**Background**

Our survey crews inspect pipelines, forests and farmland from the air, and we build our own field equipment. They need a fixed-wing reconnaissance drone that takes off and lands vertically, because their sites are small clearings with no runway. It travels in a van. We expect to build 60 a year. It is a middle-priced product: cost matters, but a lost survey day costs more than a dear part.

**Goals**

- Carry up to 4 kg of payload.
- Cruise for 4 hours at about 80 km/h with only the standard camera.
- Weigh 12 kg ready to fly with that camera.
- Lift at least 1.4 times the weight in hover, with full payload and nearly empty batteries.
- Pack the wings and ready them for flight by hand, without tools.
- Let a crew replace what a hard landing breaks, from outside and with hand tools.

**Constraints**

- Span: at most 3.2 m.
- Packed: a case of 1,200 x 1,100 x 300 mm inside. Small parts may come off with a hand tool.
- Supply: 44 V, to suit our chargers.
- Flight loads: 2 g with full payload.
- Landing: 1.2 m/s of sink with full payload.
- Environment: -10 to 40 °C, strong sun, dry weather, sites near sea level.
- Standard camera: a 12 V gimbal with Ethernet, hung by a 2 mm flange of 72 mm diameter. The flange has eight holes on a 58 mm circle, alternately 7 mm for isolators and 8 mm for safety catches.
- A handler must be able to cut power to every motor, whatever the flight computer does, with the hand at least 200 mm from any propeller.

## Design

**Hovering for a minute, cruising for hours**

The brief asks for two aircraft in one. With 4 kg aboard I expect about 17 kg, or 167 N. Rotors alone can't fill the cruise: at 13 kg each of four 355 mm rotors needs about 610 W at the shaft (32 N, figure of merit 0.6). That is 2.4 kW, and 1,056 Wh would last under half an hour. So a wing must carry the cruise.

Tilting rotors would save a motor, but they put moving joints into the load path of the hover. I choose four fixed lift rotors and one pusher, each sized for its own job. A conventional tail would sit some 0.85 m behind the wing, and with the nose it would outgrow the case. I therefore make a tailless swept wing with a reflexed section and two elevons. Its 2.82 m span gives about 0.85 m², so full load at 80 km/h needs a lift coefficient of 0.65.

The rotors stand 350 mm either side of the centreline and 452 mm fore and aft. No disc lies over the wing there.

**Why each wing folds twice**

The panels could unplug, but then there are loose wings to drop and connectors to forget. I fold them. A hinge 517 mm from the centreline leaves 893 mm outboard, so two singly folded wings would cross under the belly. A second hinge at 1,022 mm puts the tip under its wing first, and the folded wing then ends just short of the centreline.

Lift of 60 N per metre over 893 mm bends the fold by 24 N m per g, or 48 N m at 2 g. The pivot is a 6 mm steel pin at the lower skin, with a sprung lock pin 38 mm above it. Each carries 1,260 N, about 22 MPa in double shear. A stop lies 0.2 mm past the locked place, so the lock pin always finds its hole. Sweep puts the lift behind the main hinge, so a second hinge 116 mm aft takes the twist. Its tongue floats along the pin, because only one hinge may locate the wing. A thumb slider draws the wing's lock back 13.5 mm, and a knob draws the tip's. Magnets inside the skins hold the folded parts.

The tips carry only 9 N m at 2 g, so their hinges are 4 mm pins in printed nylon ribs.

**Skins that radio can pass**

Moulded carbon skins would be lighter and stiffer. They would also screen the satellite receiver under the deck and the antenna inside the lower skin, and each of the eleven shells would be laid up by hand. I vacuum-form polycarbonate instead, 0.9 to 1.2 mm thick after forming. It is tough and cheap at 60 sets a year, but it is limp, so the frame has to work harder.

That frame is laser-cut and slots together, so it largely jigs itself. The spars that carry the bending are 7075-T6, the centre main spar 3 mm and the wing spar 2 mm; bulkheads and most ribs are 3 mm aircraft plywood. At the fold the wing spar is about 37 mm deep, and 48 N m through its screw holes makes some 120 MPa of about 500. Where it bends to the sweep, an aluminium rib takes the resulting twist to the drag spar.

Polycarbonate shrinks more than aluminium. From a cure at 50 °C to -10 °C the difference is about 42e-6 x 60 = 0.25%, or 6 MPa in a skin held taut. A rigid glue line would peel at its ends, so I use a 1 mm elastic bead, gauged by small pads on the frame. Strips 12 mm wide on the spars give it a land.

**Lift drives and the booms that carry them**

The 14 x 8 inch propeller gives 0.098 x 1.225 x (190/s)² x (0.355 m)⁴ = 69 N at 11,400 rpm. It needs about 1.6 N m there and 1.0 N m in loaded hover. The motor is rated 1.3 N m and peaks at 1.7. At 38 V, less 3.4 V lost in the copper, a winding of 330 rpm/V just reaches that speed. Four rotors then lift 1.65 times the weight in air of 15 °C.

One long boom through each wing would be lightest, but one bad landing would scrap it. I bond a 24 x 2 mm sleeve through the wing and plug a 20 x 1.2 mm boom into each end. At the sleeve's mouth 70 N on 262 mm makes 18 N m, or 58 MPa. A notch seats on a pin in the sleeve, and two side screws clock the motor mount, so the thrust axes are set by the parts. All four booms are alike, sawn from 7075-T6 tube. Mounts, leg brackets and hinge lugs are milled, because they need true bores.

The legs are 11 x 2.5 mm tube, held by one screw each. The pusher's tip clears the ground by only 252 - 229 = 23 mm, which a hard landing can use up. A magnet and an angle sensor therefore let its controller park the blades level before touchdown.

**Control and payload**

An elevon at 80 km/h and full deflection needs about 0.1 N m. The bought servo gives 0.4 N m continuously and 0.76 at its peak, through equal 18 mm arms. Its pushrod runs under the wing.

The payload plate hangs on four ties through pairs of silicone bushes, so the load presses rubber and can't fall if it tears. The light camera would hardly move those, so it has four soft hollow balls of its own and four catches.

**Power, leads and the handler's switch**

Two 12 Ah packs feed a board that must bear 4 x 60 + 45 = 285 A of motor current for seconds. Phase leads run inside the booms to a plug at each motor. One sheathed servo lead crosses each wing's inner fold in a loop, gripped at both sides. The radio's 8 W leave through a finned cover in the belly.

The transistors in the motors' return conduct only while an arming switch under the left wing is closed. An open switch or a broken lead stops all five drives. The switch has a small cover of its own behind the main spar, midway between the front and rear discs and some 270 mm from the nearest disc, the pusher's. On the access cover ahead of the spar it would be only 240 mm from the front disc.

**Building and mending it**

The frame is slotted and bonded, the sleeves go through their saddles, and the controllers, regulators and boom leads go in before the skins close. Power board, autopilot, camera and radio follow through the hatch opening and the belly. Then booms, legs and motors plug in, and the wings are pinned on. Booms, legs, motors and servos all come off from outside.

**Check against the brief**

- Payload 4 kg: the lift drives carry it by calculation; the plate and its bushes are to be tested.
- Endurance 4 h: missed. Cruise takes an estimated 8 A x 44 V = 350 W, so 1,056 Wh lasts 3 hours, or about 2.9 after a minute's hover at 65 A. It takes two packs of about 20 Ah and a larger bay: they add 2.7 kg (16 Ah at 2 kg per 12 Ah), and 4 hours at 8 x 15.7 / 13 = 9.7 A leave them about a minute's hover. The cruise current must be measured before they are chosen.
- Cruise at 80 km/h: to be tested.
- Mass 12 kg: missed, about 13 kg by estimate. This is the price of polycarbonate and sheet metal. With the larger packs it would be 15.7 kg, and I know no cheap way back to 12. Would the buyer rather have 4 hours at that weight plus that of stronger lift drives, or 2.9 hours at 13 kg? Packs, bay, balance and lift drives must follow the answer before release.
- Lift reserve 1.4: 1.65 calculated, and 1.65 x 288 / 313 = 1.52 in the thinner air of 40 °C, to be tested on a thrust stand. It falls with altitude, and with the larger packs to 4 x 69 / (19.7 x 9.81) = 1.43, or 1.31 at 40 °C. That would be a miss, so those packs also need stronger lift motors or larger propellers, whose weight comes on top.
- Folding without tools: met, as a slider and a knob on each side free the locks by hand, but the aircraft must be held up or laid on its back meanwhile, since each wing swings some 510 mm below a hinge that is only 211 mm off the ground.
- Field repair: met for booms, legs and motors, which two, one and four outside screws hold. Feet are bonded, so they change with their legs. Sleeves are bonded into the wing, so a bent one is a workshop repair. A leg or boom must therefore bend first, which dropping an aircraft until something bends has to show before release.
- Span: met, 2.82 m of the 3.2 m allowed.
- Case: met, about 1,055 x 951 x 235 mm in 1,200 x 1,100 x 300 mm, with the lift propellers turned across and the legs off. On its legs it is about 335 mm high and would not fit.
- Supply 44 V: met, both packs are 12S with a nominal 44 V.
- 2 g: to be tested. The place I trust least is the main spar below the sleeve, where about 3 mm of web remain and the saddle must bridge them.
- Landing at 1.2 m/s: to be tested. I estimate the legs at five sixths of yield for 13 kg at 1.6 m/s, which is the same energy as 17 kg at 1.4 m/s.
- Temperature and sun: to be tested, above all the glue at -10 °C.
- Camera flange: met. The plate takes the 2 mm flange of 72 mm on four balls in its 7 mm holes, with 5 mm catches through the 8 mm ones, all on the 58 mm circle; 12 V and Ethernet are laid to it.
- Motor cut-off: the circuit meets it, and a fingertip on the switch is 270 mm from the nearest disc. Half a hand's width, some 50 mm, leaves 220; ahead of the spar it would leave only 190. Whether the whole hand keeps 200 mm there is to be tested.
- Cost: not costed. Parts and hours must be priced for 60 a year before release.

The changes to the packs, bay, balance and lift drives aren't in the model yet: it still has the two 12 Ah packs in their smaller bay.

design.py (build123d, millimetres) builds the pieces and their assembly, and ends with product, the parts list, where each made piece names the folder of its shop programs. Its other words: bodies: what moves as one, the first standing still; joins: how the copies of a body hold; joints: a tree, each at 0 in the pose drawn; stops: copies that meet at the end of a range; loops: pins that close a linkage; springs: their two ends; cables: drawn only; order: each copy with the way it comes from, and how far; show: about six seconds of the product at work; yearly: how many are made in a year; spec: the ratings, loads, sizes and flows of such a product; drives: what moves each axis; tools: tool points with their payload; balances: it walks, flies, swims or balances; tolerances: datums, sizes and fits that matter, by piece. Part 1 of 5:

FILE: design.py
"""Nimbus: a folding flying wing with four lift rotors and a pusher. The nose points to -y, the left wing to +x."""
import functools
import math
from bisect import bisect

from build123d import *


# ---------------------------------------------------------------- airframe lines
HALF_SPAN = 1410
FOLD_X = 517  # the wings fold here
FOLD_GAP = 1
TIP_X = 1014  # the tips fold here
WALL = 0.9  # skins as formed from 1 mm sheet; the wings' come up to 0.2 thicker from 1.2 mm
BOND = 0.15  # glue line of printed strips, frames and ledges
BEAD, PAD_L, PAD_PLAY = 1, 12, 0.05  # elastic glue between skins and frame; the length and play of the pads that keep it so thick
NOSE_LAP, LINER = 13, 1  # the nose strips lap each skin so far; their wall, and that of the end ribs' flanges
NOSE_STRIPS = {"A": (0.2, 337), "B": (363, 516), "C": (518, 760), "D": (760.4, 1001.5), "E": (1034, 1320)}  # from and to along the span
CHINE_Z = 235  # upper and lower skin part here along the tail
TAIL_Y = 236  # open end of the cowl
LEADING_Y = [(0, -377), (40, -363), (80, -335), (120, -302), (160, -268), (200, -243), (250, -219), (350, -174), (517, -99), (800, 27), (1100, 161), (1410, 300)]
LEADING_Z = [(0, 238), (200, 239), (350, 237), (517, 233), (800, 226), (1000, 222), (1120, 221), (1220, 224), (1320, 230), (1410, 236)]
ROOT_TRAILING = (240, 120)
FOLD_TRAILING = (FOLD_X, 247)
KINK = (1151, 421)
RAKE = (1342, 375)
TIP = (HALF_SPAN, 300)
TAIL_FILLET = [(92, TAIL_Y), (96, 204), (103, 178), (115, 154), (131, 135), (148, 124), (175, 120)]
TRAILING_Z = [(0, 235), (120, 235), (240, 235), (350, 237), (517, 240), (800, 246), (1013, 249), (1151, 250), (1342, 247), (1410, 237)]
HALF_THICKNESS = [(0, 26), (150, 24), (350, 22), (517, 21), (800, 17), (1000, 14), (1151, 11), (1280, 6), (1360, 2), (1410, 0)]
CAMBER = 0.16  # of the half thickness, reflexed behind REFLEX of the chord
REFLEX = 0.8
CREASE = [(0, -329), (30, -321), (56, -307), (82, -282), (97, -246), (106, -188), (110, -104), (107, -22), (95, 72), (78, 128), (50, 171), (0, 191)]
DECK_Z = [(-370, 298), (-300, 317), (-240, 328), (-170, 334), (-100, 334), (0, 328), (100, 316), (210, 295)]
DECK_RADIUS = [(-370, 370), (-170, 345), (0, 265), (210, 140)]  # crown across the deck
DECK_HALF, DECK_ENDS = 122, (-360, 205)  # the crown is carried so far, past the crease
FLANK_REACH = [(-400, 220), (-100, 215), (80, 115), (260, 38)]  # from the crease to where the flank has run out in the wing
FLANK_HOLLOW = [(-400, 255), (-260, 120), (-170, 64), (-50, 52), (60, 56), (140, 62), (260, 80)]  # the smaller, the steeper it leaves the crease
NOSE_TAPER = 1.3  # toward the leading edge the flank steepens into a cone
COWL_HALF, COWL_TOP, COWL_RUN = 93, 56, 300
BELLY_DEPTH = [(-400, 82), (-300, 76), (-200, 66), (-100, 58), (0, 58), (100, 56), (170, 38), (260, 26)]
BELLY_HALF = [(-400, 170), (-250, 175), (-100, 180), (0, 170), (80, 145), (150, 112), (200, 96), (260, 92)]
HATCH_FRONT = [(0, -322), (31, -305), (62, -278), (79, -253), (85, -220), (88, -165), (91, -85)]
HATCH_REAR = [(84, -69), (83, -8), (76, 60), (61, 122), (39, 161), (0, 180)]
SPINE = [(56, -190), (56, -120), (55, -58), (50, 4), (33, 60), (10, 113)]
SPINE_RISE, SPINE_START = 4, -160
BODY_HALF, BLEND_HALF = 240, 335  # the body's sections lie close together so far; its blend has run out here
SEAM = 0.4  # gap round hatch, covers and sleeves
HATCH_WALL = 1.2  # as formed from 1.5 mm sheet
LEDGE, LEDGE_LAP, LEDGE_T, LEDGE_JOINT = 5, 5, 1.2, -90
GASKET_ROOM, GASKET = 1.1, 1.5
RECESS = HATCH_WALL + GASKET_ROOM
SIDE_MAGNET, TAIL_MAGNET = (12, 4), (10, 3)  # diameter and height; a pair pulls about 30 N and 17 N
NAIL_NOTCH = (9, 3.5)  # half its width, and its reach behind the hatch
BOW_Y, BOW_X, BOW_Z = -10, 68, 311.5  # side magnets of the hatch
PAD_Y, PAD_Z = 160, 298  # rear magnet of the hatch
ANTENNA = (-470, -424, 30, 73)  # x and y of its edges, on the lower skin outboard of the right boom
ACCESS_AT, ACCESS_X, ACCESS_Y = (294, -38.2), (-39, 39), (-16, 16)  # covers under the lift controllers' plugs
SINK_Y, SINK_HALF, SINK_T, SINK_DEPTH, SINK_SEAM = 64, (48, 33), 2.5, 0.3, 0.7  # the radio's heat sink is a cover in the belly
SINK_FINS, SINK_FIN_T, SINK_FIN_H = 12, 1.4, 14  # they run with the air
INLET_X, INLET_Y = (30, 42), (-135, -85)  # cooling air

# ---------------------------------------------------------------- frame
PLY = 3
SLOT_PLAY = 0.2
LEAD_IN = 0.3
MAIN_Y, MAIN_T = -16, 3
FRONT_Y, WEB_T = -60, 2
STUB_Y = 100
SPAR_LOW, SPAR_TOP = 214, 261
NOTCH = 5  # the ribs' bridges lie this deep in the spars
BAY_HALF = 95
FLOOR_Z = 208
FLOOR_TOP = FLOOR_Z + PLY
FRONT_BULKHEAD_Y, MID_BULKHEAD_Y, REAR_BULKHEAD_Y = -249, -64, 106
BULKHEAD_TENONS = {FRONT_BULKHEAD_Y: (232, 262), MID_BULKHEAD_Y: (192, 206), REAR_BULKHEAD_Y: (225, 255)}
TRAY_TENONS, FLOOR_TENONS, TENON = (-178, -98), (22, 72), 24
SHELF_Z = 277
DECK_TONGUE_X, DECK_TONGUE = 52, 14  # they hold the deck down as a battery plug is pulled
FIREWALL_Y, FIREWALL_T = 200, 3
BEARER_X, BEARER_TENONS = (86, 50), ([(215, 229), (250, 264)], [(218, 230), (256, 268)])  # at the rear bulkhead and at the firewall
DIVIDER_Y, DIVIDER_TOP = -156.5, 262  # between the packs
ROOT_RIB_X, BOOM_RIB_X, FOLD_RIB_X = 200, 378, FOLD_X - 11
WING_RIBS_X = (FOLD_X + 8, 690, 850, 925, 1150)
SPAR_BEND_X, SPAR_SWEEP, SPAR_BEND_R = 582, 24, 8
WING_SPAR_END, TIP_SPAR_X, SPAR_SOCKET, SOCKET_WALL = 1008, (1032, 1270), 26, 4
KINK_RIB_X, KINK_RIB_T, KINK_SCREWS, KINK_HOLE = 573.5, 6, (226, 246), 3.4  # it takes the twist that the spar's bend makes, to the drag spar
ROOT_STRINGER_X, ROOT_STRINGER_Y = (165, 336), 48
FRONT_STRINGER, REAR_STRINGER = 128, 50  # ahead of the rear spar; they keep the wings' skin panels under 70 wide
REAR_SPAR_T = 10
CAP_W, CAP_T, PLY_CAP_T, CAP_TENON, CAP_PLAY = 12, 0.8, 1, 8, 0.3  # caps on spars and stringers are the skins' glue lands
CENTRE_CAP, CENTRE_BAYS = (116, 2, 90), (262, 440)  # length, number and pitch of the tenons; the middles along the span
WING_CAP, WING_CAP_X = (426, 6, 80), 784
STRINGER_CAPS = {FRONT_STRINGER: ((310, 4, 96), 847), REAR_STRINGER: ((482, 6, 92), 764.5)}

# ---------------------------------------------------------------- wing fold
PIVOT_Z, LOCK_RISE = 211, 38
FOLD_RANGE = 175
PIN_D, BUSH_D, BUSH_PRESS, KNUCKLE_R = 6, 8, 0.03, 7
STOP_GAP, STOP_RISE = 0.2, 36  # the stop lies just past the locked place, so that the lock pin always finds its hole
FORK_W, TONGUE_W, FORK_PLAY, REAR_FLOAT = 16, 8, 0.2, 2.2  # the main fork locates the wing, and the rear tongue floats
THROAT, THROAT_RELIEF = 7.5, 2.5  # from the pins to the floor of the fork; the main fork's floor ends the fold, and the rear one's is cut back at 45 degrees
TONGUE_LEAD = 0.5  # the main tongue's nose is chamfered, to find its fork
TANG_START = 14
MAIN_SCREWS = [(23, 18), (23, 34), (45, 26)]  # along the spar from the pivot, and above it
REAR_SCREWS = [(25, 25), (41, 25)]
DOWEL_D, MAIN_DOWELS, REAR_DOWELS = 3, [(18, 26), (36.5, 26)], [(18, 25), (33, 25)]
LOCK_TRAVEL, LOCK_L, KNOB_D, KNOB_TOP = 13.5, 38, 5, 20
LOCK_SWING, CATCH_L, CATCH_H = 25, 6, 9.5  # drawn back and swung aside, a tip's knob stays behind a catch and the hand is free
LOCK_Y = MAIN_Y - FORK_W / 2  # tip of the lock pin
KNOB_Y = MAIN_Y + FORK_W / 2 + KNOB_D / 2
GUIDE_Y, GUIDE_L, GUIDE_PEGS = KNOB_Y + KNOB_D / 2 + LOCK_TRAVEL, 36.5, (7, 29)
KNOB_THREAD, KNOB_RELIEF, RELIEF_W = 3, 2.3, 1
SPRING_D, SPRING_WIRE, SPRING_COILS, SPRING_FITTED, SPRING_FREE = 5.5, 0.6, 18, 30, 35
GUIDE_PEG_D, GUIDE_HOLE = 4, 4.3
GUIDE_BACK = FOLD_X - FOLD_RIB_X - PLY  # from the lock pin's axis to the rib
WING_PLUG, WING_GROMMET, LEAD_D = (8, 230), (80, 231), 3  # y and z at which the servo's lead leaves the fold rib and enters the wing
CLAMP_Y, CLAMP_HOLE, LOOP_Y, LOOP_Z = 24, 4.8, 51, 252.5  # the lead is clamped behind its plug, and rises from there in a loop

# ---------------------------------------------------------------- wing latch: a slider lies on the skin, covers its own slot and draws the lock pin back
SLIDER_W, SLIDER_Y, SLIDER_T, SLIDER_RISE = 10, (-6, 19), 1.2, 11.8  # its ends count from the screw, and its underside from the pin
SUNK_HEAD, SLIDER_SCREW_L = (6.72, 1.86), 16  # ISO 10642 M3
STEM_W, STEM_FOOT, NECK_L, NECK_RISE, NECK_PLAY = 6.8, 2, 8, 7.6, 0.3  # the stem straddles the pin, and the longer neck runs in the slot
GRIP_Y, GRIP_R = (8, 11.5, 15), 0.5  # ribs for the thumb

# ---------------------------------------------------------------- tip fold
TIP_PIVOT, TIP_KNUCKLES, TIP_KNUCKLE_R, TIP_RANGE = (1022, 213), (164, 196), 5, 182
TIP_PIN_D, TIP_FORK_W, TIP_TONGUE_W = 4, 24, 13
KNUCKLE_SPAN = (TIP_KNUCKLES[0] - TIP_FORK_W / 2, TIP_KNUCKLES[1] + TIP_FORK_W / 2)
NECK_R, TIP_BRIDGE, HINGE_BLOCK = 4, 7, 11  # the knuckles blend into their ribs; what the tip's rib keeps above a tongue; the solid depth of the wing's rib
END_FLANGE, END_WEB, PRINT_PLAY = 12, 1.6, 0.3
TIP_LOCK_X, TIP_LOCK_Y, TIP_LOCK_Z, EAR_R = TIP_X + SEAM / 2 + PLY + GUIDE_BACK, 215, 235.5, 6
TIP_LOCK_AFT = TIP_LOCK_Y - MAIN_Y  # the tips have the same lock pins as the wings, with a knob underneath
TIP_STOP_GAP, TIP_STOP_Z = 0.15, 241
BUFFER, BUFFER_H = (920, 187), 6  # the folded tip lies on it
STOW_MAGNET = (20, 5)  # through the skins a pair pulls about 16 N: three times what the folded wing or tip needs
WING_STOW, TIP_STOW = (37, 1046, 167), (965, 178)  # x in the belly, x in the tip's upper skin, and y; x and y in the wing's lower skin, which the tip's lower skin faces
STOW_PLACES = [(WING_STOW[0], WING_STOW[2], -1, 0.5), (*WING_STOW[1:], 1, 0.37), (*TIP_STOW, -1, 0.25), (2 * TIP_PIVOT[0] - TIP_STOW[0], TIP_STOW[1], -1, 0.4)]  # x, y, skin, glue under the middle

# ---------------------------------------------------------------- booms, legs, rotors
BOOM_X, BOOM_Z = 350, 235
ROTOR_Y = 452
BOOM_D, BOOM_WALL, BOOM_L = 20, 1.2, 290  # four booms plug into two sleeves
BOOM_SEAT = BOOM_D + 0.1
BOOM_PORTS, PORT_D = (-48, -28), 12  # the phase leads enter the sleeve here
KEY_PLAY, KEY_DEPTH, CROSS_PIN_L = 0.05, 5.5, 30  # a cross pin seats the sleeve in its front saddle, and a notch in each boom's root seats on a stop pin
DOG_HOLE = 4.1  # a screw's tip enters it, to keep the boom in or to clock the leg's bracket
ROOT_SCREW, ROOT_SET_SCREW = 16, 38  # from the boom's root, on its underside: one keeps it in, the other takes up its play with 1 N m, a quarter of what strips the sleeve's thread
SLEEVE_D, SLEEVE_FRONT, SLEEVE_REAR, SLEEVE_REAMED, SLEEVE_CHAMFER = 24, -197, 190, 68, 0.5
SADDLE_T, SADDLE_R, SADDLE_SCREW = 7, 14.3, 21
CLAMP_D, CLAMP_START, CLAMP_L = 25, 25, 24
END_WALL, LEAD_WINDOW = 3, (16, 6)  # the wall closes the boom and carries the motor's plate; the motor's plug passes its window
BOSS_W, BOSS_H, BOSS_SCREW, BOSS_HOLE = 29, 7, 36.5, 3.1  # a screw on each side of the clamp enters the boom and clocks the motor
PLUG_DEPTH, FOAM_L, SLACK = 37, 12, (11, 17, 11)  # the socket's mouth in the boom; the leads' waves behind it (number, length, height) let it be drawn out
MOUNT_FILLET, BOSS_FILLET, KEEL_FILLET = 3.5, 3.1, 6.5
EAR_W, EAR_DEPTH, SLIT, EAR_SCREW_Z, EAR_SCREWS = 11, 19.5, 2, -15.8, (34.5, 44.5)
SEAT_LOW, SEAT_TOP, SEAT_HOLE = -3, 1, 12  # the motor's plate, from the boom's axis
LEG_RAKE, LEG_D, LEG_WALL, FRONT_LEG_Y, REAR_LEG_Y = 15, 11, 2.5, -384, 374
LEG_START, LEG_END = 20, 222  # along the leg from the boom's axis
LEG_SCREW = 37  # along the leg; the screw holds and clocks it
LEG_BEVEL = 25  # the leg's bevelled end clocks the foot or fin
BRACKET_FRONT, BRACKET_REAR, BAND_L, BAND_D = -18, 28, 10, 28
KEEL_W, KEEL_FRONT, KEEL_END, SOCKET_D, SOCKET_END = 15, -9, 18.5, 14, 44
FOOT_ROWS = [  # aft and up from the leg's end, heading from straight down, half width, half depth
    (-4.1, 15.5, 15, 7.2, 7.2), (-1.8, 6.8, 15, 7.3, 7.3), (0.5, -1.9, 17, 7.6, 7.5), (3.6, -10.2, 33, 8.4, 6.7), (10.2, -15.6, 67, 9.6, 4.8), (19, -17.7, 85, 11.5, 3.4),
    (28, -18.1, 91, 12.5, 2.8), (37, -17.7, 94, 12, 2.3), (46, -16.7, 98, 10, 1.9), (54, -15.3, 101, 6.5, 1.5), (61, -13.8, 104, 1.5, 0.9)]
FIN_TOP, FIN_T, FIN_NOSE, FIN_WALL = 195, 15, 22, 1
FIN_TRAILING = [(0, 503), (50, 494), (100, 486), (140, 483), (170, 489), (FIN_TOP, 504)]
LIFT_MOTOR = dict(d=47, length=32, boss=2, shaft=5, bearing=(13, 4), circle=25, screw=3, stack=(8, 27))  # the stack of laminations, from and to above the base
LIFT_LID, LIFT_LID_HUB = 2, 18  # the bell's lid is this thin over the winding, round a hub that takes the propeller's screws
END_TURNS = 2.5  # a winding stands so far past its stack
LIFT_HUB, PROP_SCREWS, PARKED = 5, 12, 19.5
LIFT_ROOT = [(6, 7, 7, 0, 4), (14, 9, 9.5, 2, 3.8), (23, 13.5, 12, 7, 3.4)]  # radius, reach of the leading and of the trailing edge, angle, thickness
LIFT_BLADE = [(32, 20.5, 13.3, 11, 3), (60, 16.8, 12.6, 13.5, 2.7), (100, 12.8, 11.5, 14.5, 2.2), (140, 10.8, 10.4, 13, 1.7), (177.5, 9.5, 9.5, 10.5, 1.2)]  # from the shoulder to the square tip
LIFT_DROOP, LIFT_HEEL = 1.6, 7  # the blades lie so far under the hub's middle; radius of the tip's trailing corner
PUSHER_Z, PUSHER_HUB = 252, 16
PUSHER_MOTOR = dict(d=58, length=46, boss=7, shaft=8, bearing=(16, 5), circle=30, screw=4, stack=(10, 38))
PUSHER_BLADE = [(9, 17, 50, 9), (40, 25, 46, 6), (80, 31, 32, 4.5), (130, 29, 21, 3.4), (180, 23, 15, 2.4), (212, 18, 13, 1.7), (229, 9, 12, 1)]  # radius, chord, angle, thickness
PLATE_T, PLATE_SCREW = 3, (38, 14)
INDEX_MAGNET, INDEX_SENSOR, INDEX_SCREW = (6, 2.5), (29, 10, 2.5), 11.5  # by them the controller parks the pusher level before a landing

# ---------------------------------------------------------------- elevons
ELEVON_END, ELEVON_CHORD, ELEVON_RANGE = TIP_X - 4, 39, 25
HINGE_GAP, ELEVON_GAP = 1, 2.5
ELEVON_SECTION = [(0.5, 0.3), (37.6, -1), (37.6, -2.8), (6.3, -7.8)]  # aft of the hinge and above it
HORN_PEGS, PEG_D, PEG_L = (11, 19), 3, 3
SERVO_X, SERVO_AHEAD, SERVO_RISE, CRANK = 770, 85, 8.3, 18
SERVO_L, SERVO_W, SERVO_H, SERVO_NOSE = 28.5, 13, 27, 7
SERVO_LUGS, SERVO_PLUG = (-24.5, 10), -7
ARM_START, ARM_T, BALL_L = 1.1, 3, 5
COVER_X, COVER_Y, COVER_T = (-38, 14), (-33, 19), 1.6
COVER_SCREWS, ACCESS_SCREWS = ([(x, y) for x in (x0 + 4.5, x1 - 4.5) for y in (y0 + 4.5, y1 - 4.5)] for (x0, x1), (y0, y1) in ((COVER_X, COVER_Y), (ACCESS_X, ACCESS_Y)))

# ---------------------------------------------------------------- equipment
PACK, PACKS_Y = (122, 86, 97), (-108.75, -201.25)  # 3.5 of play each; a single pack flies in the front place
OUTLET, OUTLET_Z = (33, 33), 318  # where the leads leave a pack
STRAP_W, STRAP_T = 20, 1.2
DECK_TOP = SPAR_TOP + PLY
POSTS = [(s * 56, y) for s in (1, -1) for y in (8, 86)]
SPACER = 6
BOARD_Z, BOARD_T = DECK_TOP + SPACER, 2
BOARD_W, BOARD_L, BOARD_Y = 118, 64, -28
BOARD_HOLES = [(s * 53, y) for s in (1, -1) for y in (-26.5, 26.5)]
PLUGS = {  # length and width, height of the socket and of the plug on it, pitch of the poles, hole in the board
    "Battery": (27, 13, 15, 11, 14, 6), "Motor": (15.5, 8, 15.5, 8, 7.2, 4), "Regulator": (10.2, 5.2, 9, 7, 5, 1.8), "Phase": (20, 8, 22, 18, 6, 0),
    "Boom": (15, 5.4, 18, 14, 4.8, 0), "Signal": (12, 6, 10, 7, 0, 0)}
BOOM_PLUG_R = 2.5
SOCKETS = {"Battery": [(33, -52), (-33, -52)], "Motor": [*((s * 49, y) for s in (1, -1) for y in (-39, -27)), (0, -16)], "Regulator": [(38, -2), (-38, -2), (22, -2)]}  # on the power board
SENSE_SOCKET, ARMING_SOCKET = (-18, -2), (5, -2)
PHASE_X, PHASE_Z, PUSHER_PHASE = 266, 237, (22, 245)  # the lift motors' sockets on the spars; the pusher's along the left bearer, and its height
PILOT_W, PILOT_L, PILOT_Y = 96, 90, 53
PILOT_HOLES = [(s * 43, y) for s in (1, -1) for y in (-40, 40)]
SWITCH_AT, SWITCH_D, SWITCH_DEPTH = (286, 2), 12, 20  # under the left wing, midway between the lift propellers, so that the hand stays clear of them
SWITCH_SIDES = (-18, 18), (-11, 11)  # of its cover, close behind the main spar
SWITCH_SCREWS = [(x, y) for x in (-13.5, 13.5) for y in (-6.5, 6.5)]
CONTROLLER_X, CONTROLLER_Z, CONTROLLER = 65, 236, (56, 36, 13)
PUSHER_CONTROLLER_Y, PUSHER_CONTROLLER = 150, (64, 38, 14)
REGULATORS, REGULATOR = [(76, 47), (-76, 47), (0, 42)], (33, 55, 13)
GIMBAL_Y, GIMBAL_CIRCLE, GIMBAL_DROP = -18, 58, 49  # under the centre of gravity
PAYLOAD_HALF, PAYLOAD_PLAY = 39, 2  # the plate and its dampers come out through the belly
DAMPERS, DAMPER_D, DAMPER_H = [(s * 28, y) for s in (1, -1) for y in (-32, 32)], 14, 16  # one under the floor and one on it; the load presses the upper one
TIE_D, TIE_HOLE, TIE_L = 5, 7, 2 * DAMPER_H + PLY  # a tie runs through both, and its washer can't pass the floor
PAYLOAD_Z = FLOOR_Z - DAMPER_H - WEB_T
BALL_D, BALL_H, BALL_NECK, BALL_WALL = 14, 11, 7, 1.2  # the gimbal hangs under the plate on four hollow balls of 1 N/mm, at 21 Hz
GIMBAL_Z, GIMBAL_D, GIMBAL_T = PAYLOAD_Z - BALL_H, 72, 2
KEEPER_HOLE, KEEPER_L = 8, BALL_H + GIMBAL_T + 2  # four keepers pass freely through its flange, and catch it in a landing
PITOT_X, PITOT_Y, PITOT_Z = -80, -38, 156
RECEIVER_Y = -284
RADIO, RADIO_SCREW_Y = (63, 39, 14.5), 14


# ================================================================ lines of the airframe
UP, DOWN, AFT, FORE = (0, 0, 1), (0, 0, -1), (0, 1, 0), (0, -1, 0)


def fair(table, mirrored=False):
    """A batten through a table of offsets: a natural cubic spline."""
    table = [(-a, b) for a, b in table[:0:-1]] + table if mirrored else table
    a, b = zip(*table)
    h = [q - p for p, q in zip(a, a[1:])]
    lean, load = [0], [0]
    for i in range(1, len(h)):
        pivot = 2 * (h[i - 1] + h[i]) - h[i - 1] * lean[-1]
        load.append((6 * ((b[i + 1] - b[i]) / h[i] - (b[i] - b[i - 1]) / h[i - 1]) - h[i - 1] * load[-1]) / pivot)
        lean.append(h[i] / pivot)
    bend = [0] * len(a)
    for i in range(len(h) - 1, 0, -1):
        bend[i] = load[i] - lean[i] * bend[i + 1]

    def value(v):
        i = min(max(bisect(a, v) - 1, 0), len(h) - 1)
        t = (v - a[i]) / h[i]
        return (1 - t) * b[i] + t * b[i + 1] + h[i] ** 2 / 6 * (((1 - t) ** 3 - 1 + t) * bend[i] + (t**3 - t) * bend[i + 1])

    return value


leading_y, leading_z, trailing_z, half_thickness = (fair(t, True) for t in (LEADING_Y, LEADING_Z, TRAILING_Z, HALF_THICKNESS))
deck_line, deck_radius, flank_reach, flank_hollow, belly_depth, belly_half = (fair(t) for t in (DECK_Z, DECK_RADIUS, FLANK_REACH, FLANK_HOLLOW, BELLY_DEPTH, BELLY_HALF))


def blend(a, b, radius):
    """The larger of a and b, with the corner rounded."""
    return max(a, b) + max(radius - abs(a - b), 0) ** 3 / (6 * radius**2)


def line_at(p, q, x):
    return p[1] + (q[1] - p[1]) * (x - p[0]) / (q[0] - p[0])


def trailing_y(x):
    """The trailing edge with its kinks eased: the sections are laid out to it."""
    x = abs(x)
    y = blend(ROOT_TRAILING[1], line_at(ROOT_TRAILING, FOLD_TRAILING, x), 25)
    y = -blend(-y, -line_at(FOLD_TRAILING, KINK, x), 12)
    y = -blend(-y, -line_at(KINK, RAKE, x), 45)
    return -blend(-y, -line_at(RAKE, TIP, x) - 8, 25)


def deck_z(x, y):
    return deck_line(y) - x * x / (2 * deck_radius(y))


@functools.cache
def crease_points():
    ring = CREASE + [(-x, y) for x, y in CREASE[-2:0:-1]]
    edge = Edge.make_spline([Vector(*p) for p in ring], periodic=True)
    return [(p.X, p.Y) for p in (edge.position_at(k % 400 / 400) for k in range(-2, 203))]


def from_crease(x, y):
    """Distance outside the deck's crease, and the nearest point on it."""
    points = crease_points()
    i = min(range(1, len(points) - 1), key=lambda k: (points[k][0] - x) ** 2 + (points[k][1] - y) ** 2)
    (ax, ay), (px, py), (bx, by) = points[i - 1 : i + 2]
    run = math.hypot(bx - ax, by - ay)
    tx, ty = (bx - ax) / run, (by - ay) / run
    along = (x - px) * tx + (y - py) * ty
    return (x - px) * ty - (y - py) * tx, px + along * tx, py + along * ty


def swell(x, half, power):
    return max(1 - (abs(x) / half) ** power, 0) ** 2


def nose_y(x):
    return leading_y(x) + WALL


def inside_z(x, y, side):
    """Height of the inner face of the upper (1) or lower (-1) skin; the deck is cut from it afterwards."""
    x = abs(x)
    back = max(y - nose_y(x), 0)
    s = back / (trailing_y(x) - nose_y(x))
    t, ahead = max(half_thickness(x), 0), max(1 - s, 0)
    middle = leading_z(x) + (trailing_z(x) - leading_z(x)) * (s if x > FOLD_X - 100 else s - blend(s - 1, 0, 0.3) * min((FOLD_X - 100 - x) / 150, 1))
    middle += CAMBER * t * 9.5 * s * ahead * (REFLEX - s)
    z = middle + side * (2.85 * t * math.sqrt(s) * ahead**1.25 * (1 - (0.08 if side > 0 else 0.3) * math.exp(-s / 0.1)) + BOND * (0.3 + min(s, 1)))
    if x > BLEND_HALF:
        return z
    if side < 0:
        return z - belly_depth(y) * swell(x, belly_half(y), 4) * (1 - math.exp(-((back / 205) ** 1.6)))
    z += COWL_TOP * max(1 - (x / COWL_HALF) ** 2.6, 0) ** 1.45 * math.exp(-((max(TAIL_Y + 45 - y, 0) / COWL_RUN) ** 3))
    out, cx, cy = from_crease(x, y)
    reach, steep = flank_reach(y), 1 / flank_hollow(y) + NOSE_TAPER / (back + 1e-9)
    flank = max(1 - out / reach, 0) ** 2.5 / (1 + steep * out) if out > 0 else 1 - 0.5 * math.tanh(2 * (steep + 2.5 / reach) * out)
    crown = 26 * math.tanh(min(out, 0) ** 2 / 2000)  # stock above the deck
    return z + (deck_z(cx, cy) - WALL - z) * flank + crown


def skin_point(x, u, side, wall=0.0):
    """A point of the section at x, from the nose (u = 0) to past the trailing edge (u = 1), wall outside the inner face (inside, if negative)."""
    def inner(x, u):
        end = blend(TAIL_Y, trailing_y(x), 60) + 14
        y = nose_y(x) + (end - nose_y(x)) * 1.25 * u * u / (u + 0.25)
        return Vector(x, y, inside_z(x, y, side))

    here = inner(x, u)
    if not wall:
        return here
    way = inner(x, u + 0.004) - inner(x, max(u - 0.004, 0))
    normal = Vector(0, -way.Z * side, way.Y * side).normalized() if u else Vector(0, -1, 0)
    slope = (inner(x + 1, u) - inner(x - 1, u)).dot(normal) / 2
    out = here + normal * wall * math.hypot(1, slope)
    return out if wall < 0 else Vector(x, out.Y, here.Z + side * max(side * (out.Z - here.Z), wall * (1 - 8 * u)))


def from_nose(x, side, distance):
    """The u of the skin's point that lies so far from the nose."""
    near, far, nose = 0, 1, skin_point(x, 0, side)
    for _ in range(24):
        u = (near + far) / 2
        near, far = (u, far) if (skin_point(x, u, side) - nose).length < distance else (near, u)
    return u


def on_skin(x, y, side, depth=0.0):
    """The plane that touches a skin's inner face, or lies so far inside it; z points into the aircraft."""
    dx, dy = (inside_z(x + a, y + b, side) - inside_z(x - a, y - b, side) for a, b in ((0.5, 0), (0, 0.5)))
    return Plane((x, y, inside_z(x, y, side)), (1, 0, dx), Vector(dx, dy, -1) * side).offset(depth)


def spaced(a, b, steps):
    return [a + (b - a) * k / steps for k in range(steps + 1)]


BODY_STATIONS = spaced(-BODY_HALF, BODY_HALF, 48)
ROOT_STATIONS = spaced(BODY_HALF, FOLD_X + 9, 13)
WING_STATIONS = spaced(FOLD_X - 9, TIP_X + 9, 25)
TIP_STATIONS = spaced(TIP_X - 9, HALF_SPAN + 2, 20)


def lines(points):
    return [Edge.make_line(p, q) for p, q in zip(points, points[1:])]


@functools.cache
def skin_curve(x, side, wall=0.0):
    return Edge.make_spline([skin_point(x, k / 38, side, wall) for k in range(39)], parameters=list(range(39)))


def skin_section(x, side):
    outer, inner = skin_curve(x, side, WALL), skin_curve(x, side)
    nose = Vector(x, (outer @ 0).Y, (inner @ 0).Z)
    return Face(Wire([outer, *lines([outer @ 1, inner @ 1]), inner, *lines([inner @ 0, nose, outer @ 0])]))


def room_section(x):
    """All that lies under the middle of the upper skin's wall."""
    top = skin_curve(x, 1, WALL / 2)
    a, b = top @ 0, top @ 1
    return Wire([top, *lines([b, Vector(x, b.Y, FLOOR_Z), Vector(x, a.Y, FLOOR_Z), a])])


def slab(height_at, xs, ys, thickness):
    """A plate that follows a surface: from height_at(x, y) up by thickness."""
    rows = []
    for y in ys:
        low, high = ([Vector(x, y, height_at(x, y) + lift) for x in xs] for lift in (0, thickness))
        under, over = (Edge.make_spline(p, parameters=list(range(len(xs)))) for p in (low, high))
        rows.append(Wire([under, Edge.make_line(low[-1], high[-1]), over, Edge.make_line(high[0], low[0])]))
    return Solid.make_loft(rows)


@functools.cache
def deck_slab(below, thickness):
    """A crowned plate whose underside lies so far below the deck."""
    return slab(lambda x, y: deck_z(x, y) - below, (-DECK_HALF, 0, DECK_HALF), spaced(*DECK_ENDS, 16), thickness)


@functools.cache
def spine_slab(below, thickness):
    rise = lambda y: SPINE_RISE * (y - SPINE_START) / (SPINE[-1][1] - SPINE_START)
    return slab(lambda x, y: deck_z(x, y) + rise(y) - below, (-80, 0, 80), spaced(-200, 140, 12), thickness)


def prism(face, z0=100, z1=400):
    return Solid.extrude(face.moved(Pos(0, 0, z0)), (0, 0, z1 - z0))


def flipped(points):
    return [(-x, y) for x, y in points[::-1]]


def rounded_box(x0, x1, y0, y1, radius):
    with BuildSketch() as box:
        with Locations(((x0 + x1) / 2, (y0 + y1) / 2)):
            RectangleRounded(x1 - x0, y1 - y0, radius) if radius else Rectangle(x1 - x0, y1 - y0)
    return box.face()


def rounded_polygon(points, radius=0, grow=0):
    turn = sum(a[0] * b[1] - a[1] * b[0] for a, b in zip(points, [*points[1:], points[0]]))
    with BuildSketch() as shape:
        Polygon(*(points if turn > 0 else points[::-1]), align=None)
        if radius:
            fillet(shape.vertices(), radius)
        if grow:
            offset(amount=grow)
    return shape.face()


def disc(x, y, d):
    return Face(Wire.make_circle(d / 2, Plane((x, y, 0))))


def both(faces):
    return [*faces, *(f.mirror(Plane.YZ) for f in faces)]


@functools.cache
def hatch_outline(grow=0.0):
    with BuildSketch() as outline:
        with BuildLine():
            Spline(flipped(HATCH_FRONT[1:]) + HATCH_FRONT)
            Spline(HATCH_REAR + flipped(HATCH_REAR[:-1]))
            for s in (1, -1):
                Line((s * HATCH_FRONT[-1][0], HATCH_FRONT[-1][1]), (s * HATCH_REAR[0][0], HATCH_REAR[0][1]))
        make_face()
        fillet(outline.vertices(), 9)
    edges = outline.face().outer_wire().order_edges()
    way = grow * math.copysign(1, (edges[0] @ 0.5).cross(edges[0] % 0.5).Z)
    beside = lambda edge: [edge @ u + (edge % u).cross(Vector(0, 0, way)) for u in spaced(0, 1, max(round(edge.length / 7), 4))]
    face = Face(Wire([Edge.make_spline(beside(edge)) for edge in edges]))
    return face if face.normal_at().Z > 0 else -face


def spine_outline(inset):
    side = [(x - inset, y - inset * (k == len(SPINE) - 1)) for k, (x, y) in enumerate(SPINE)]
    with BuildSketch() as outline:
        with BuildLine():
            Spline(side)
            Spline(flipped(side))
            for x, y in (side[0], side[-1]):
                Line((x, y), (-x, y))
        make_face()
    return outline.face()


def centre_plan():
    """What is kept of the centre skins, seen from above."""
    x = FOLD_X - FOLD_GAP / 2
    with BuildSketch() as plan:
        with BuildLine():
            Line((-TAIL_FILLET[0][0], TAIL_Y), TAIL_FILLET[0])
            for s in (1, -1):
                Spline([(s * a, b) for a, b in TAIL_FILLET], tangents=[(s * 0.06, -1), (s, 0)])
                FilletPolyline([(s * a, b) for a, b in (TAIL_FILLET[-1], ROOT_TRAILING, (x, line_at(ROOT_TRAILING, FOLD_TRAILING, x)))], radius=30)
            y = line_at(ROOT_TRAILING, FOLD_TRAILING, x)
            Polyline((x, y), (x, -400), (-x, -400), (-x, y))
        make_face()
    return plan.face()


def wing_plan():
    x0, x1 = FOLD_X + FOLD_GAP / 2, TIP_X - SEAM / 2
    return rounded_polygon([*((x, hinge_y(x) - HINGE_GAP / 2) for x in (x0, x1)), (x1, -150), (x0, -150)])


def tip_plan():
    x = TIP_X + SEAM / 2
    return rounded_polygon([(x, line_at(FOLD_TRAILING, KINK, x)), KINK, RAKE, (HALF_SPAN, TIP[1] + 2), (HALF_SPAN, 0), (x, 0)])


def hinge_y(x):
    return line_at(FOLD_TRAILING, KINK, x) - ELEVON_CHORD


def boom_notch(side, way):
    """Where the sleeve leaves a skin toward the nose (-1) or the tail (1)."""
    r, points = SLEEVE_D / 2 + SEAM, []
    for a in spaced(-75, 75, 10):
        x, z = BOOM_X + r * math.sin(math.radians(a)), BOOM_Z + side * r * math.cos(math.radians(a))
        under, clear = FRONT_Y, trailing_y(x) if way > 0 else nose_y(x)
        for _ in range(30):
            y = (under + clear) / 2
            under, clear = (y, clear) if side * (inside_z(x, y, side) - z) > 0 else (under, y)
        points.append((x, y))
    beyond = SLEEVE_REAR + 10 if way > 0 else SLEEVE_FRONT - 10
    ends = [(BOOM_X + s * r, p[1] + way * 2) for s, p in ((1, points[-1]), (-1, points[0]))]
    with BuildSketch() as notch:
        with BuildLine():
            Spline(points)
            Polyline(points[-1], ends[0], (ends[0][0], beyond), (ends[1][0], beyond), ends[1], points[0])
        make_face()
    return notch.face()


def knob_slot(x, y, aside):
    """The way of a tip lock's knob through a skin: aft, then inboard."""
    front, rear = y - 3.2, y + LOCK_TRAVEL + 3.2
    return rounded_polygon([(x + 3.2, front), (x + 3.2, rear), (x - aside, rear), (x - aside, rear - 6.4), (x - 3.2, rear - 6.4), (x - 3.2, front)], 1.8)


def fold_notches(side):
    if side > 0:
        half, end = STEM_W / 2 + NECK_PLAY, NECK_L / 2 + NECK_PLAY
        return [rounded_box(FOLD_X - half, FOLD_X + half, KNOB_Y - end, KNOB_Y + LOCK_TRAVEL + end, 1.8)]
    return [rounded_box(FOLD_X - 16, FOLD_X + 16, y - FORK_W / 2 - 1, y + FORK_W / 2 + 1, 2) for y in (MAIN_Y, STUB_Y)]


def hatch_opening():
    """The hatch with its seam, and the notch in which a finger nail lifts its tail."""
    (half, reach), tail = NAIL_NOTCH, HATCH_REAR[-1][1]
    return (hatch_outline(SEAM) + rounded_box(-half, half, tail - 8, tail + reach, 3)).face()


@functools.cache
def access_plane():
    """The outer face of the left access cover."""
    return on_skin(*ACCESS_AT, -1, 0.1 - WALL)


@functools.cache
def switch_plane():
    """The outer face of the arming switch's cover."""
    return on_skin(*SWITCH_AT, -1, 0.1 - WALL)


@functools.cache
def sink_plane():
    """The outer face of the heat sink's base."""
    return on_skin(0, SINK_Y, -1, SINK_DEPTH)


SINK_SIDES = [(-half, half) for half in SINK_HALF]


def cover_opening(plane, xs, ys, radius=4, seam=SEAM):
    corners = [plane.from_local_coords((x, y, 0)) for x, y in zip((*xs, *xs[::-1]), (ys[0], ys[0], ys[1], ys[1]))]
    return rounded_polygon([(p.X, p.Y) for p in corners], radius, seam)


def centre_cuts(side):
    cuts = both([boom_notch(side, -1), boom_notch(side, 1), *fold_notches(side)])
    if side > 0:
        return [*cuts, hatch_opening()]
    half = PAYLOAD_HALF + PAYLOAD_PLAY
    return [*cuts, *both([rounded_box(*INLET_X, *INLET_Y, 5.5)]), rounded_box(-half, half, GIMBAL_Y - half, GIMBAL_Y + half, 9), disc(PITOT_X, PITOT_Y, 6.4),
            cover_opening(sink_plane(), *SINK_SIDES, 1, SINK_SEAM), *both([cover_opening(access_plane(), ACCESS_X, ACCESS_Y)]), cover_opening(switch_plane(), *SWITCH_SIDES)]


def wing_cuts(side):
    """Openings of an upper (1) or lower (-1) wing skin, drawn on the left wing."""
    return [*fold_notches(side), *[cover_opening(servo_plane(), COVER_X, COVER_Y)] * (side < 0)]


def tip_cuts(side):
    knuckles = [rounded_box(TIP_X - 5, TIP_PIVOT[0] + TIP_KNUCKLE_R + NECK_R + 1, y - TIP_FORK_W / 2 - 4, y + TIP_FORK_W / 2 + 4, 1.8) for y in TIP_KNUCKLES]
    pin_way = rounded_box(TIP_PIVOT[0] - 3.5, TIP_PIVOT[0] + 3.5, KNUCKLE_SPAN[0] - 14, TIP_KNUCKLES[0], 1.8)  # for the front pin's head
    return [*knuckles, pin_way, knob_slot(TIP_LOCK_X, KNOB_Y + TIP_LOCK_AFT, 15)] * (side < 0)


def root_lofts(side):
    root = Solid.make_loft([skin_section(x, side).outer_wire() for x in ROOT_STATIONS])
    return [root, root.mirror(Plane.YZ)]


def make_upper_skin():
    with BuildPart() as deck:
        add(deck_slab(WALL, 8))
        add(Solid.make_loft([room_section(x) for x in BODY_STATIONS]), mode=Mode.INTERSECT)
    with BuildPart() as skin:
        loft([skin_section(x, 1) for x in BODY_STATIONS])
        add(deck.part)
        add(deck_slab(0, 70), mode=Mode.SUBTRACT)
        add(root_lofts(1))
        add(prism(centre_plan().cut(*centre_cuts(1)).face()), mode=Mode.INTERSECT)
    return skin.part


def make_lower_skin():
    with BuildPart() as skin:
        loft([skin_section(x, -1) for x in BODY_STATIONS])
        add(root_lofts(-1))
        add(prism(centre_plan().cut(*centre_cuts(-1)).face()), mode=Mode.INTERSECT)
    return skin.part


def handed(part, hand):
    return part if hand > 0 else mirror(part, Plane.YZ)


def wing_skin(side, hand):
    with BuildPart() as skin:
        loft([skin_section(x, side) for x in WING_STATIONS])
        add(prism(wing_plan().cut(*wing_cuts(side)).face()), mode=Mode.INTERSECT)
    return handed(skin.part, hand)


def make_left_upper_skin():
    return wing_skin(1, 1)


def make_left_lower_skin():
    return wing_skin(-1, 1)


def make_right_upper_skin():
    return wing_skin(1, -1)


def make_right_lower_skin():
    return wing_skin(-1, -1)


def tip_skin(side, hand):
    with BuildPart() as skin:
        loft([skin_section(x, side) for x in TIP_STATIONS])
        add(prism(tip_plan()), mode=Mode.INTERSECT)
        for cut in tip_cuts(side):
            add(prism(cut), mode=Mode.SUBTRACT)
    return handed(skin.part, hand)


def make_left_upper_tip():
    return tip_skin(1, 1)


def make_left_lower_tip():
    return tip_skin(-1, 1)


def make_right_upper_tip():
    return tip_skin(1, -1)


def make_right_lower_tip():
    return tip_skin(-1, -1)


def liners(x, depth, start, end, steps):
    """The lower and the upper line so far inside the skins at x; start and end count from the nose."""
    runs = [[skin_point(x, u, side, -depth) for u in spaced(from_nose(x, side, start), from_nose(x, side, end), steps)] for side in (-1, 1)]
    return [Edge.make_spline(run, parameters=list(range(steps + 1))) for run in runs]


def make_nose_strip(letter, hand):
    """A C that is bonded into the lower skin's nose."""
    def section(x):
        (a, b), (c, d) = liners(x, BOND, 1, NOSE_LAP, 6), liners(x, BOND + LINER, 4.5, NOSE_LAP, 4)
        return Face(Wire([a, *lines([a @ 1, c @ 1]), c, *lines([c @ 0, d @ 0]), d, *lines([d @ 1, b @ 1]), b, *lines([b @ 0, a @ 0])]))

    x0, x1 = NOSE_STRIPS[letter]
    with BuildPart() as strip:
        loft([section(x) for x in spaced(x0, x1, round((x1 - x0) / (10 if x0 < BODY_HALF else 30)))])
    return handed(strip.part, hand)


def under_hatch(below):
    """All that lies under the hatch's outer face (0) or its inner one (HATCH_WALL)."""
    with BuildPart() as block:
        add(deck_slab(below + 12 + 4 * bool(below), 12 + 4 * bool(below)))
        add(spine_slab(below + 9, 9) & prism(spine_outline(below)))
        if below:  # the sheet rounds the foot of the spine
            add(deck_slab(below + 9, 9 + 0.4 * below) & prism(spine_outline(0.6 * below) & rounded_box(-90, 90, SPINE[1][1], 200, 0)))
    return block.part

def make_hatch():
    with BuildPart() as hatch:
        add(under_hatch(0))
        add(prism(hatch_outline()), mode=Mode.INTERSECT)
        add(under_hatch(HATCH_WALL), mode=Mode.SUBTRACT)
    return hatch.part


def make_gasket():
    with BuildPart() as gasket:
        add(deck_slab(RECESS, GASKET))
        add(prism(hatch_outline(-0.6).cut(hatch_outline(-LEDGE + 0.4)).face()), mode=Mode.INTERSECT)
    return gasket.part


UNDER_HATCH, UNDER_LEDGE = HATCH_WALL + BOND, RECESS + LEDGE_T + BOND
MAGNET_PLAY, MAGNET_GAP = 0.3, 0.2


def magnet_seat(magnet, x, y, z):
    return prism(disc(x, y, magnet[0] + MAGNET_PLAY), z, z + magnet[1])


def make_hatch_tongue():
    front = HATCH_FRONT[0][1]
    with BuildPart() as tongue:
        add(deck_slab(UNDER_LEDGE + 2.2, 2) & prism(rounded_box(-10, 10, front + 1, front + 20, 3)))
        add(deck_slab(UNDER_LEDGE + 1, UNDER_LEDGE + 1 - UNDER_HATCH) & prism(rounded_box(-13, 13, front + 13, front + 34, 3)))
    return tongue.part


def make_hatch_bow():
    with BuildPart() as bow:
        with BuildSketch(Plane.XY.offset(BOW_Z)):
            with Locations((0, BOW_Y)):
                SlotCenterToCenter(2 * BOW_X, SIDE_MAGNET[0] + 3.5)
        extrude(amount=25)
        add(deck_slab(UNDER_HATCH, 30), mode=Mode.SUBTRACT)
        add(deck_slab(UNDER_HATCH + 23, 20) & prism(rounded_box(-BOW_X + 10, BOW_X - 10, BOW_Y - 10, BOW_Y + 10, 0)), mode=Mode.SUBTRACT)
        add([magnet_seat(SIDE_MAGNET, s * BOW_X, BOW_Y, BOW_Z) for s in (1, -1)], mode=Mode.SUBTRACT)
    return bow.part


def make_hatch_pad():
    with BuildPart() as pad:
        add(prism(rounded_box(-12, 12, PAD_Y - 9, PAD_Y + 7, 5), PAD_Z, PAD_Z + 20))
        add(deck_slab(UNDER_HATCH, 30), mode=Mode.SUBTRACT)
        add(magnet_seat(TAIL_MAGNET, 0, PAD_Y, PAD_Z), mode=Mode.SUBTRACT)
    return pad.part


def ledge(y0, y1, shelves=()):
    """Half of the frame that is bonded under the deck and carries the hatch."""
    rim = hatch_outline(LEDGE_LAP) & rounded_box(BOND - BAY_HALF, BAY_HALF - BOND, y0, y1, 0)
    with BuildPart() as frame:
        add(deck_slab(RECESS + LEDGE_T, RECESS + LEDGE_T - WALL - BOND) & prism(rim.face()))
        add(deck_slab(RECESS, 20) & prism(hatch_opening()), mode=Mode.SUBTRACT)
        add(prism(hatch_outline(-LEDGE)), mode=Mode.SUBTRACT)
        for outline, magnet, x, y, z in shelves:
            top = z - MAGNET_GAP
            shelf = prism(outline, top - magnet[1] - 1.4, top + 15) - deck_slab(RECESS + LEDGE_T / 2, 30)
            add(shelf - prism(hatch_outline(0.4 - LEDGE), top, top + 30) - magnet_seat(magnet, x, y, top - magnet[1]))
    return frame.part


def make_front_ledge():
    return ledge(-400, LEDGE_JOINT - BOND)


def make_rear_ledge():
    corners = [(BOW_X - 7.3, BOW_Y - 8), (BOW_X + 15, BOW_Y - 18), (BOW_X + 15, BOW_Y + 16), (BOW_X - 7.3, BOW_Y + 8)]
    sides = [(rounded_polygon([(s * x, y) for x, y in corners], 3), SIDE_MAGNET, s * BOW_X, BOW_Y, BOW_Z) for s in (1, -1)]
    return ledge(LEDGE_JOINT, 400, [*sides, (rounded_box(-12, 12, PAD_Y - 7, PAD_Y + 19, 3), TAIL_MAGNET, 0, PAD_Y, PAD_Z)])


def make_antenna():
    with BuildPart() as antenna:
        add(slab(lambda x, y: inside_z(x, y, -1) + BOND, spaced(ANTENNA[0] - 10, ANTENNA[1] + 10, 3), spaced(ANTENNA[2] - 10, ANTENNA[3] + 10, 5), 1))
        add(prism(rounded_box(*ANTENNA, 3)), mode=Mode.INTERSECT)
    return antenna.part


def bounds(places, margin=0.6, gap=BEAD):
    """Lowest and highest that a frame may reach at a station, a gap short of the skins; places(station) gives its two faces there."""
    low = lambda v, gap=gap: max(inside_z(x, y, -1) for x, y in places(v)) + gap
    high = lambda v, gap=gap: min(min(inside_z(x, y, 1) - (margin if abs(x) < 150 else 0), deck_z(x, y) - WALL if abs(x) < DECK_HALF and y < CREASE[-1][1] else 999) for x, y in places(v)) - gap
    return low, high


def web(stations, low, high):
    """The face between two lines of the skins."""
    under, over = ([Vector(v, f(v)) for v in stations] for f in (low, high))
    curves = [Edge.make_spline(p, parameters=list(stations)) for p in (under, over)]
    return Face(Wire([curves[0], Edge.make_line(under[-1], over[-1]), curves[1].reversed(), Edge.make_line(over[0], under[0])]))


def lightening(spans, low, high, rim):
    holes = []
    for a, b in spans:
        corners = [(a, low(a) + rim), (b, low(b) + rim), (b, high(b) - rim), (a, high(a) - rim)]
        holes.append(rounded_polygon(corners, min(7, 0.42 * min(high(v) - low(v) - 2 * rim for v in (a, b)))))
    return holes


def slot(middle, width, z0, z1):
    return rounded_box(middle - (width + SLOT_PLAY) / 2, middle + (width + SLOT_PLAY) / 2, z0, z1, 0)


def plate(outline, thickness, cuts=(), tabs=()):
    """A flat piece: its outline, with tabs added and slots and holes taken away."""
    with BuildPart() as piece:
        with BuildSketch():
            add(outline)
            for tab in tabs:
                add(tab)
            for cut in cuts:
                add(cut, mode=Mode.SUBTRACT)
        extrude(amount=thickness, dir=(0, 0, 1))
    return piece.part


def pad(edge, side, v, length=PAD_L):
    """A tooth on the upper (1) or lower (-1) edge of a web; the skin seats on it."""
    seat = lambda a: edge(a, PAD_PLAY)
    return web(spaced(v - length / 2, v + length / 2, 3), *(lambda a: seat(a) - side * 4, seat)[::side])


def pads(low, high, places, length=PAD_L):
    return [pad(edge, side, v, length) for v in places for edge, side in ((low, -1), (high, 1))]


def cap_tenons(cap, middle=0):
    _, count, pitch = cap
    return [middle + pitch * (k - (count - 1) / 2) for k in range(count)]


def make_cap(cap, web_t, thickness):
    """A flat strip with slots for the web's tenons, which stand through it as pads."""
    slots = [rounded_box(v - CAP_TENON / 2 - CAP_PLAY, v + CAP_TENON / 2 + CAP_PLAY, -(web_t + CAP_PLAY) / 2, (web_t + CAP_PLAY) / 2, 0) for v in cap_tenons(cap)]
    return plate(rounded_box(-cap[0] / 2, cap[0] / 2, -CAP_W / 2, CAP_W / 2, 1), thickness, slots)


def cap_plane(plane, t, cap, middle, thickness, side):
    """The outer face of a cap on the web that lies on a plane: it leans as the skin does, and leaves the bead its room all along."""
    half, edge = cap[0] / 2, CAP_W / 2
    skin = lambda v, w: inside_z(*tuple(plane.from_local_coords((middle + v, 0, t / 2 + w)))[:2], side)
    rise, lean = (skin(half, 0) - skin(-half, 0)) / cap[0], (skin(0, edge) - skin(0, -edge)) / CAP_W
    z = side * (min(side * (skin(v, w) - rise * v - lean * w) for v in spaced(-half, half, 12) for w in (-edge, edge)) - BEAD - thickness / 2 * math.hypot(1, lean))
    up = Vector(UP)
    return Plane(plane.from_local_coords((middle, z, t / 2)), plane.x_dir + up * rise, (plane.x_dir * rise + plane.z_dir * lean - up) * side).offset(-thickness / 2)


def height_on(plane, point):
    return point.Z - (point - plane.origin).dot(plane.z_dir) / plane.z_dir.Z


def cap_seat(plane, t, cap, middle, thickness, side):
    """The web's edge under that cap."""
    under = cap_plane(plane, t, cap, middle, thickness, side).offset(thickness)
    return lambda v: side * min(side * height_on(under, plane.from_local_coords((v, 0, w))) for w in (0, t))


def capped(outline, edge, plane, t, cap, middle, thickness, side):
    """A web's outline, let down for a cap but for its tenons."""
    seat = cap_seat(plane, t, cap, middle, thickness, side)
    ends = [(v, seat(v)) for v in (middle - cap[0] / 2 - 1, middle + cap[0] / 2 + 1)]
    room = rounded_polygon([*ends, *((v, z + side * 8) for v, z in ends[::-1])])
    return (outline.cut(room).face() + [pad(edge, side, v, CAP_TENON) for v in cap_tenons(cap, middle)]).face()


def housings(x, plane, t, cap, middle, thickness):
    """Where a web's two caps cross the rib at x."""
    cuts = []
    for side in (1, -1):
        under = cap_plane(plane, t, cap, middle, thickness, side).offset(thickness + 0.1)
        y, half = under.origin.Y + (x + PLY / 2 - under.origin.X) * plane.x_dir.Y / plane.x_dir.X, (CAP_W + PLY * plane.x_dir.Y) / 2 / plane.x_dir.X + CAP_PLAY
        ends = [(v, side * min(side * height_on(under, Vector(face, v)) for face in (x, x + PLY))) for v in (y - half, y + half)]
        cuts.append(rounded_polygon([*ends, *((v, z + side * 8) for v, z in ends[::-1])]))
    return cuts


def spar_plane(y, t):
    return Plane.XZ.offset(-y - t / 2)


def spar_skins(y, t):
    return bounds(lambda x: [(x, y - t / 2), (x, y + t / 2)])


def spar_bounds(y, t):
    low, high = spar_skins(y, t)
    return (lambda x: blend(low(x), SPAR_LOW, 3)), (lambda x: -blend(-high(x), -SPAR_TOP, 3))


def bridge_z(x, y, t):
    """Floor of the notch in which the rib at x crosses the spar at y."""
    return round(spar_bounds(y, t)[1](x + PLY / 2) - NOTCH, 1)


def lug_holes(main, way, origin=FOLD_X):
    """A spar's holes for the screws and dowels of a lug."""
    patterns = ((MAIN_SCREWS if main else REAR_SCREWS, 4.5), (MAIN_DOWELS if main else REAR_DOWELS, DOWEL_D))
    return [disc(origin + way * a, PIVOT_Z + b, d) for places, d in patterns for a, b in places]


CENTRE_CAPS = [(CENTRE_BAYS[0], 1), (CENTRE_BAYS[1], 1), (CENTRE_BAYS[1], -1)]  # middle and skin; under the inner bay the access frame is the land


def centre_spar(y, t, half, ribs, spans, more):
    """It keeps its whole depth round the sleeve."""
    (low, high), skins = spar_bounds(y, t), dict(zip((-1, 1), spar_skins(y, t)))
    outline = web(spaced(-half, half, 160), low, high)
    for x, side in CENTRE_CAPS:
        for s in (1, -1):
            outline = capped(outline, skins[side], spar_plane(y, t), t, CENTRE_CAP, s * x, CAP_T, side)
    notches = [slot(x + PLY / 2, PLY, bridge_z(x, y, t), 300) for x in ribs]
    holes = [disc(BOOM_X, BOOM_Z, SLEEVE_D + 0.4), *(disc(BOOM_X + s * SADDLE_SCREW, BOOM_Z, 4.5) for s in (1, -1)), *more]
    teeth = [pad(skins[-1], -1, BOOM_X, 2 * SADDLE_SCREW), pad(skins[-1], -1, cap_tenons(CENTRE_CAP, CENTRE_BAYS[0])[0])]
    return plate(outline, t, both([*notches, *holes, *lightening(spans, low, high, 8.5)]), both(teeth))


def make_main_spar_cap():
    return make_cap(CENTRE_CAP, MAIN_T, CAP_T)


def make_front_spar_cap():
    return make_cap(CENTRE_CAP, WEB_T, CAP_T)


def make_main_spar():
    return centre_spar(MAIN_Y, MAIN_T, FOLD_X - TANG_START, (ROOT_RIB_X, BOOM_RIB_X), [(4, 30), (108, 142), (150, 184), (218, 260), (292, 316), (396, 450)], lug_holes(True, -1))


def make_front_spar():
    return centre_spar(FRONT_Y, WEB_T, FOLD_RIB_X, (ROOT_RIB_X, BOOM_RIB_X), [(4, 30), (108, 142), (150, 184), (218, 260), (292, 316), (394, 438), (446, 490)], [])


STUB_TENON = (233, 242)


def make_stub_spar():
    low, high = spar_bounds(STUB_Y, WEB_T)
    tenon = rounded_box(BOOM_RIB_X, BOOM_RIB_X + 5, *STUB_TENON, 0)
    return plate(web(spaced(BOOM_RIB_X + PLY, FOLD_X - TANG_START, 6), low, high), WEB_T, [*lug_holes(False, -1), *lightening([(398, 426), (434, 462)], low, high, 5.5)], [tenon, *pads(*spar_skins(STUB_Y, WEB_T), (390, 430, 494))])


def make_root_stringer():
    low, high = spar_bounds(ROOT_STRINGER_Y, PLY)
    notch = slot(ROOT_RIB_X + PLY / 2, PLY, bridge_z(ROOT_RIB_X, ROOT_STRINGER_Y, PLY), 300)
    return plate(web(spaced(*ROOT_STRINGER_X, 12), low, high), PLY, [notch, *lightening([(172, 192), (213, 267), (275, 329)], low, high, 5)], pads(*spar_skins(ROOT_STRINGER_Y, PLY), (213, 271, 327)))


def rib_lines(x):
    return bounds(lambda y: [(x, y), (x + PLY, y)])


def rib(x, tail, spans, cuts, seats):
    low, high = rib_lines(x)
    nose = nose_y(x + PLY) + NOSE_LAP + 0.5
    stations = [nose + (tail - nose) * (0.12 * u + 0.88 * u * u) for u in spaced(0, 1, 24)]
    return plate(web(stations, low, high), PLY, [*cuts, *lightening(spans, low, high, 4.8)], pads(low, high, seats))


def spar_slots(x):
    return [slot(y, t, 0, bridge_z(x, y, t)) for y, t in ((FRONT_Y, WEB_T), (MAIN_Y, MAIN_T))]


DUCT = (FRONT_Y + 5, MAIN_Y - 6)


def make_root_rib():
    stringer = slot(ROOT_STRINGER_Y, PLY, 0, bridge_z(ROOT_RIB_X, ROOT_STRINGER_Y, PLY))
    return rib(ROOT_RIB_X, 92, [(-208, -168), (-160, -118), (-110, -68), DUCT, (-8, 36)], [*spar_slots(ROOT_RIB_X), stringer], (-212, -164, -114, 14, 72))


def make_boom_rib():
    mortise = slot(STUB_Y, WEB_T, STUB_TENON[0] - 0.1, STUB_TENON[1] + 0.1)
    return rib(BOOM_RIB_X, 158, [(-130, -68), DUCT, (-8, 40), (48, 88)], [*spar_slots(BOOM_RIB_X), mortise], (-126, 44, 135))


MAIN_TANG_TOP, REAR_TANG_TOP = 41, 34


def lug_slots(width):
    return [slot(y, width + 0.2, 0, PIVOT_Z + top + 0.2) for y, top in ((MAIN_Y, MAIN_TANG_TOP), (STUB_Y, REAR_TANG_TOP))]


def make_fold_rib():
    pegs = [disc(GUIDE_Y + a, PIVOT_Z + LOCK_RISE, GUIDE_HOLE) for a in GUIDE_PEGS]
    (y, z), (length, width) = WING_PLUG, PLUGS["Signal"][:2]
    lead = [slot(y, length, z - width / 2 - 0.1, z + width / 2 + 0.1), disc(CLAMP_Y, z, CLAMP_HOLE)]
    return rib(FOLD_RIB_X, 214, [(-52, -31), (50, 85), (116, 164)], [*lug_slots(FORK_W), *pegs, *lead], (-76, 44, 140, 195))


def wing_spar_y(x):
    return MAIN_Y + max(x - SPAR_BEND_X, 0) * math.tan(math.radians(SPAR_SWEEP))


def wing_spar_lines():
    """Edges of the wing's main spar, by the distance along it from the bend."""
    cos, sin = math.cos(math.radians(SPAR_SWEEP)), math.sin(math.radians(SPAR_SWEEP))
    at = lambda v, s: (SPAR_BEND_X + v * cos - s * sin, MAIN_Y + v * sin + s * cos) if v > 0 else (SPAR_BEND_X + v, MAIN_Y + s)
    low, high = bounds(lambda v: [at(v, -WEB_T / 2), at(v, WEB_T / 2)])
    return low, high, lambda x: (x - SPAR_BEND_X) / cos


SWEPT_PLANE = Plane(Pos(SPAR_BEND_X, MAIN_Y) * Rot(0, 0, SPAR_SWEEP) * Pos(0, WEB_T / 2) * Rot(90, 0, 0))
WING_CAPS = (SWEPT_PLANE, WEB_T, WING_CAP, (WING_CAP_X - SPAR_BEND_X) / SWEPT_PLANE.x_dir.X, CAP_T)


def wing_bridge_z(x):
    low, high, along = wing_spar_lines()
    return round((cap_seat(*WING_CAPS, 1) if x < TIP_X else high)(along(x + PLY / 2)) - NOTCH, 1)
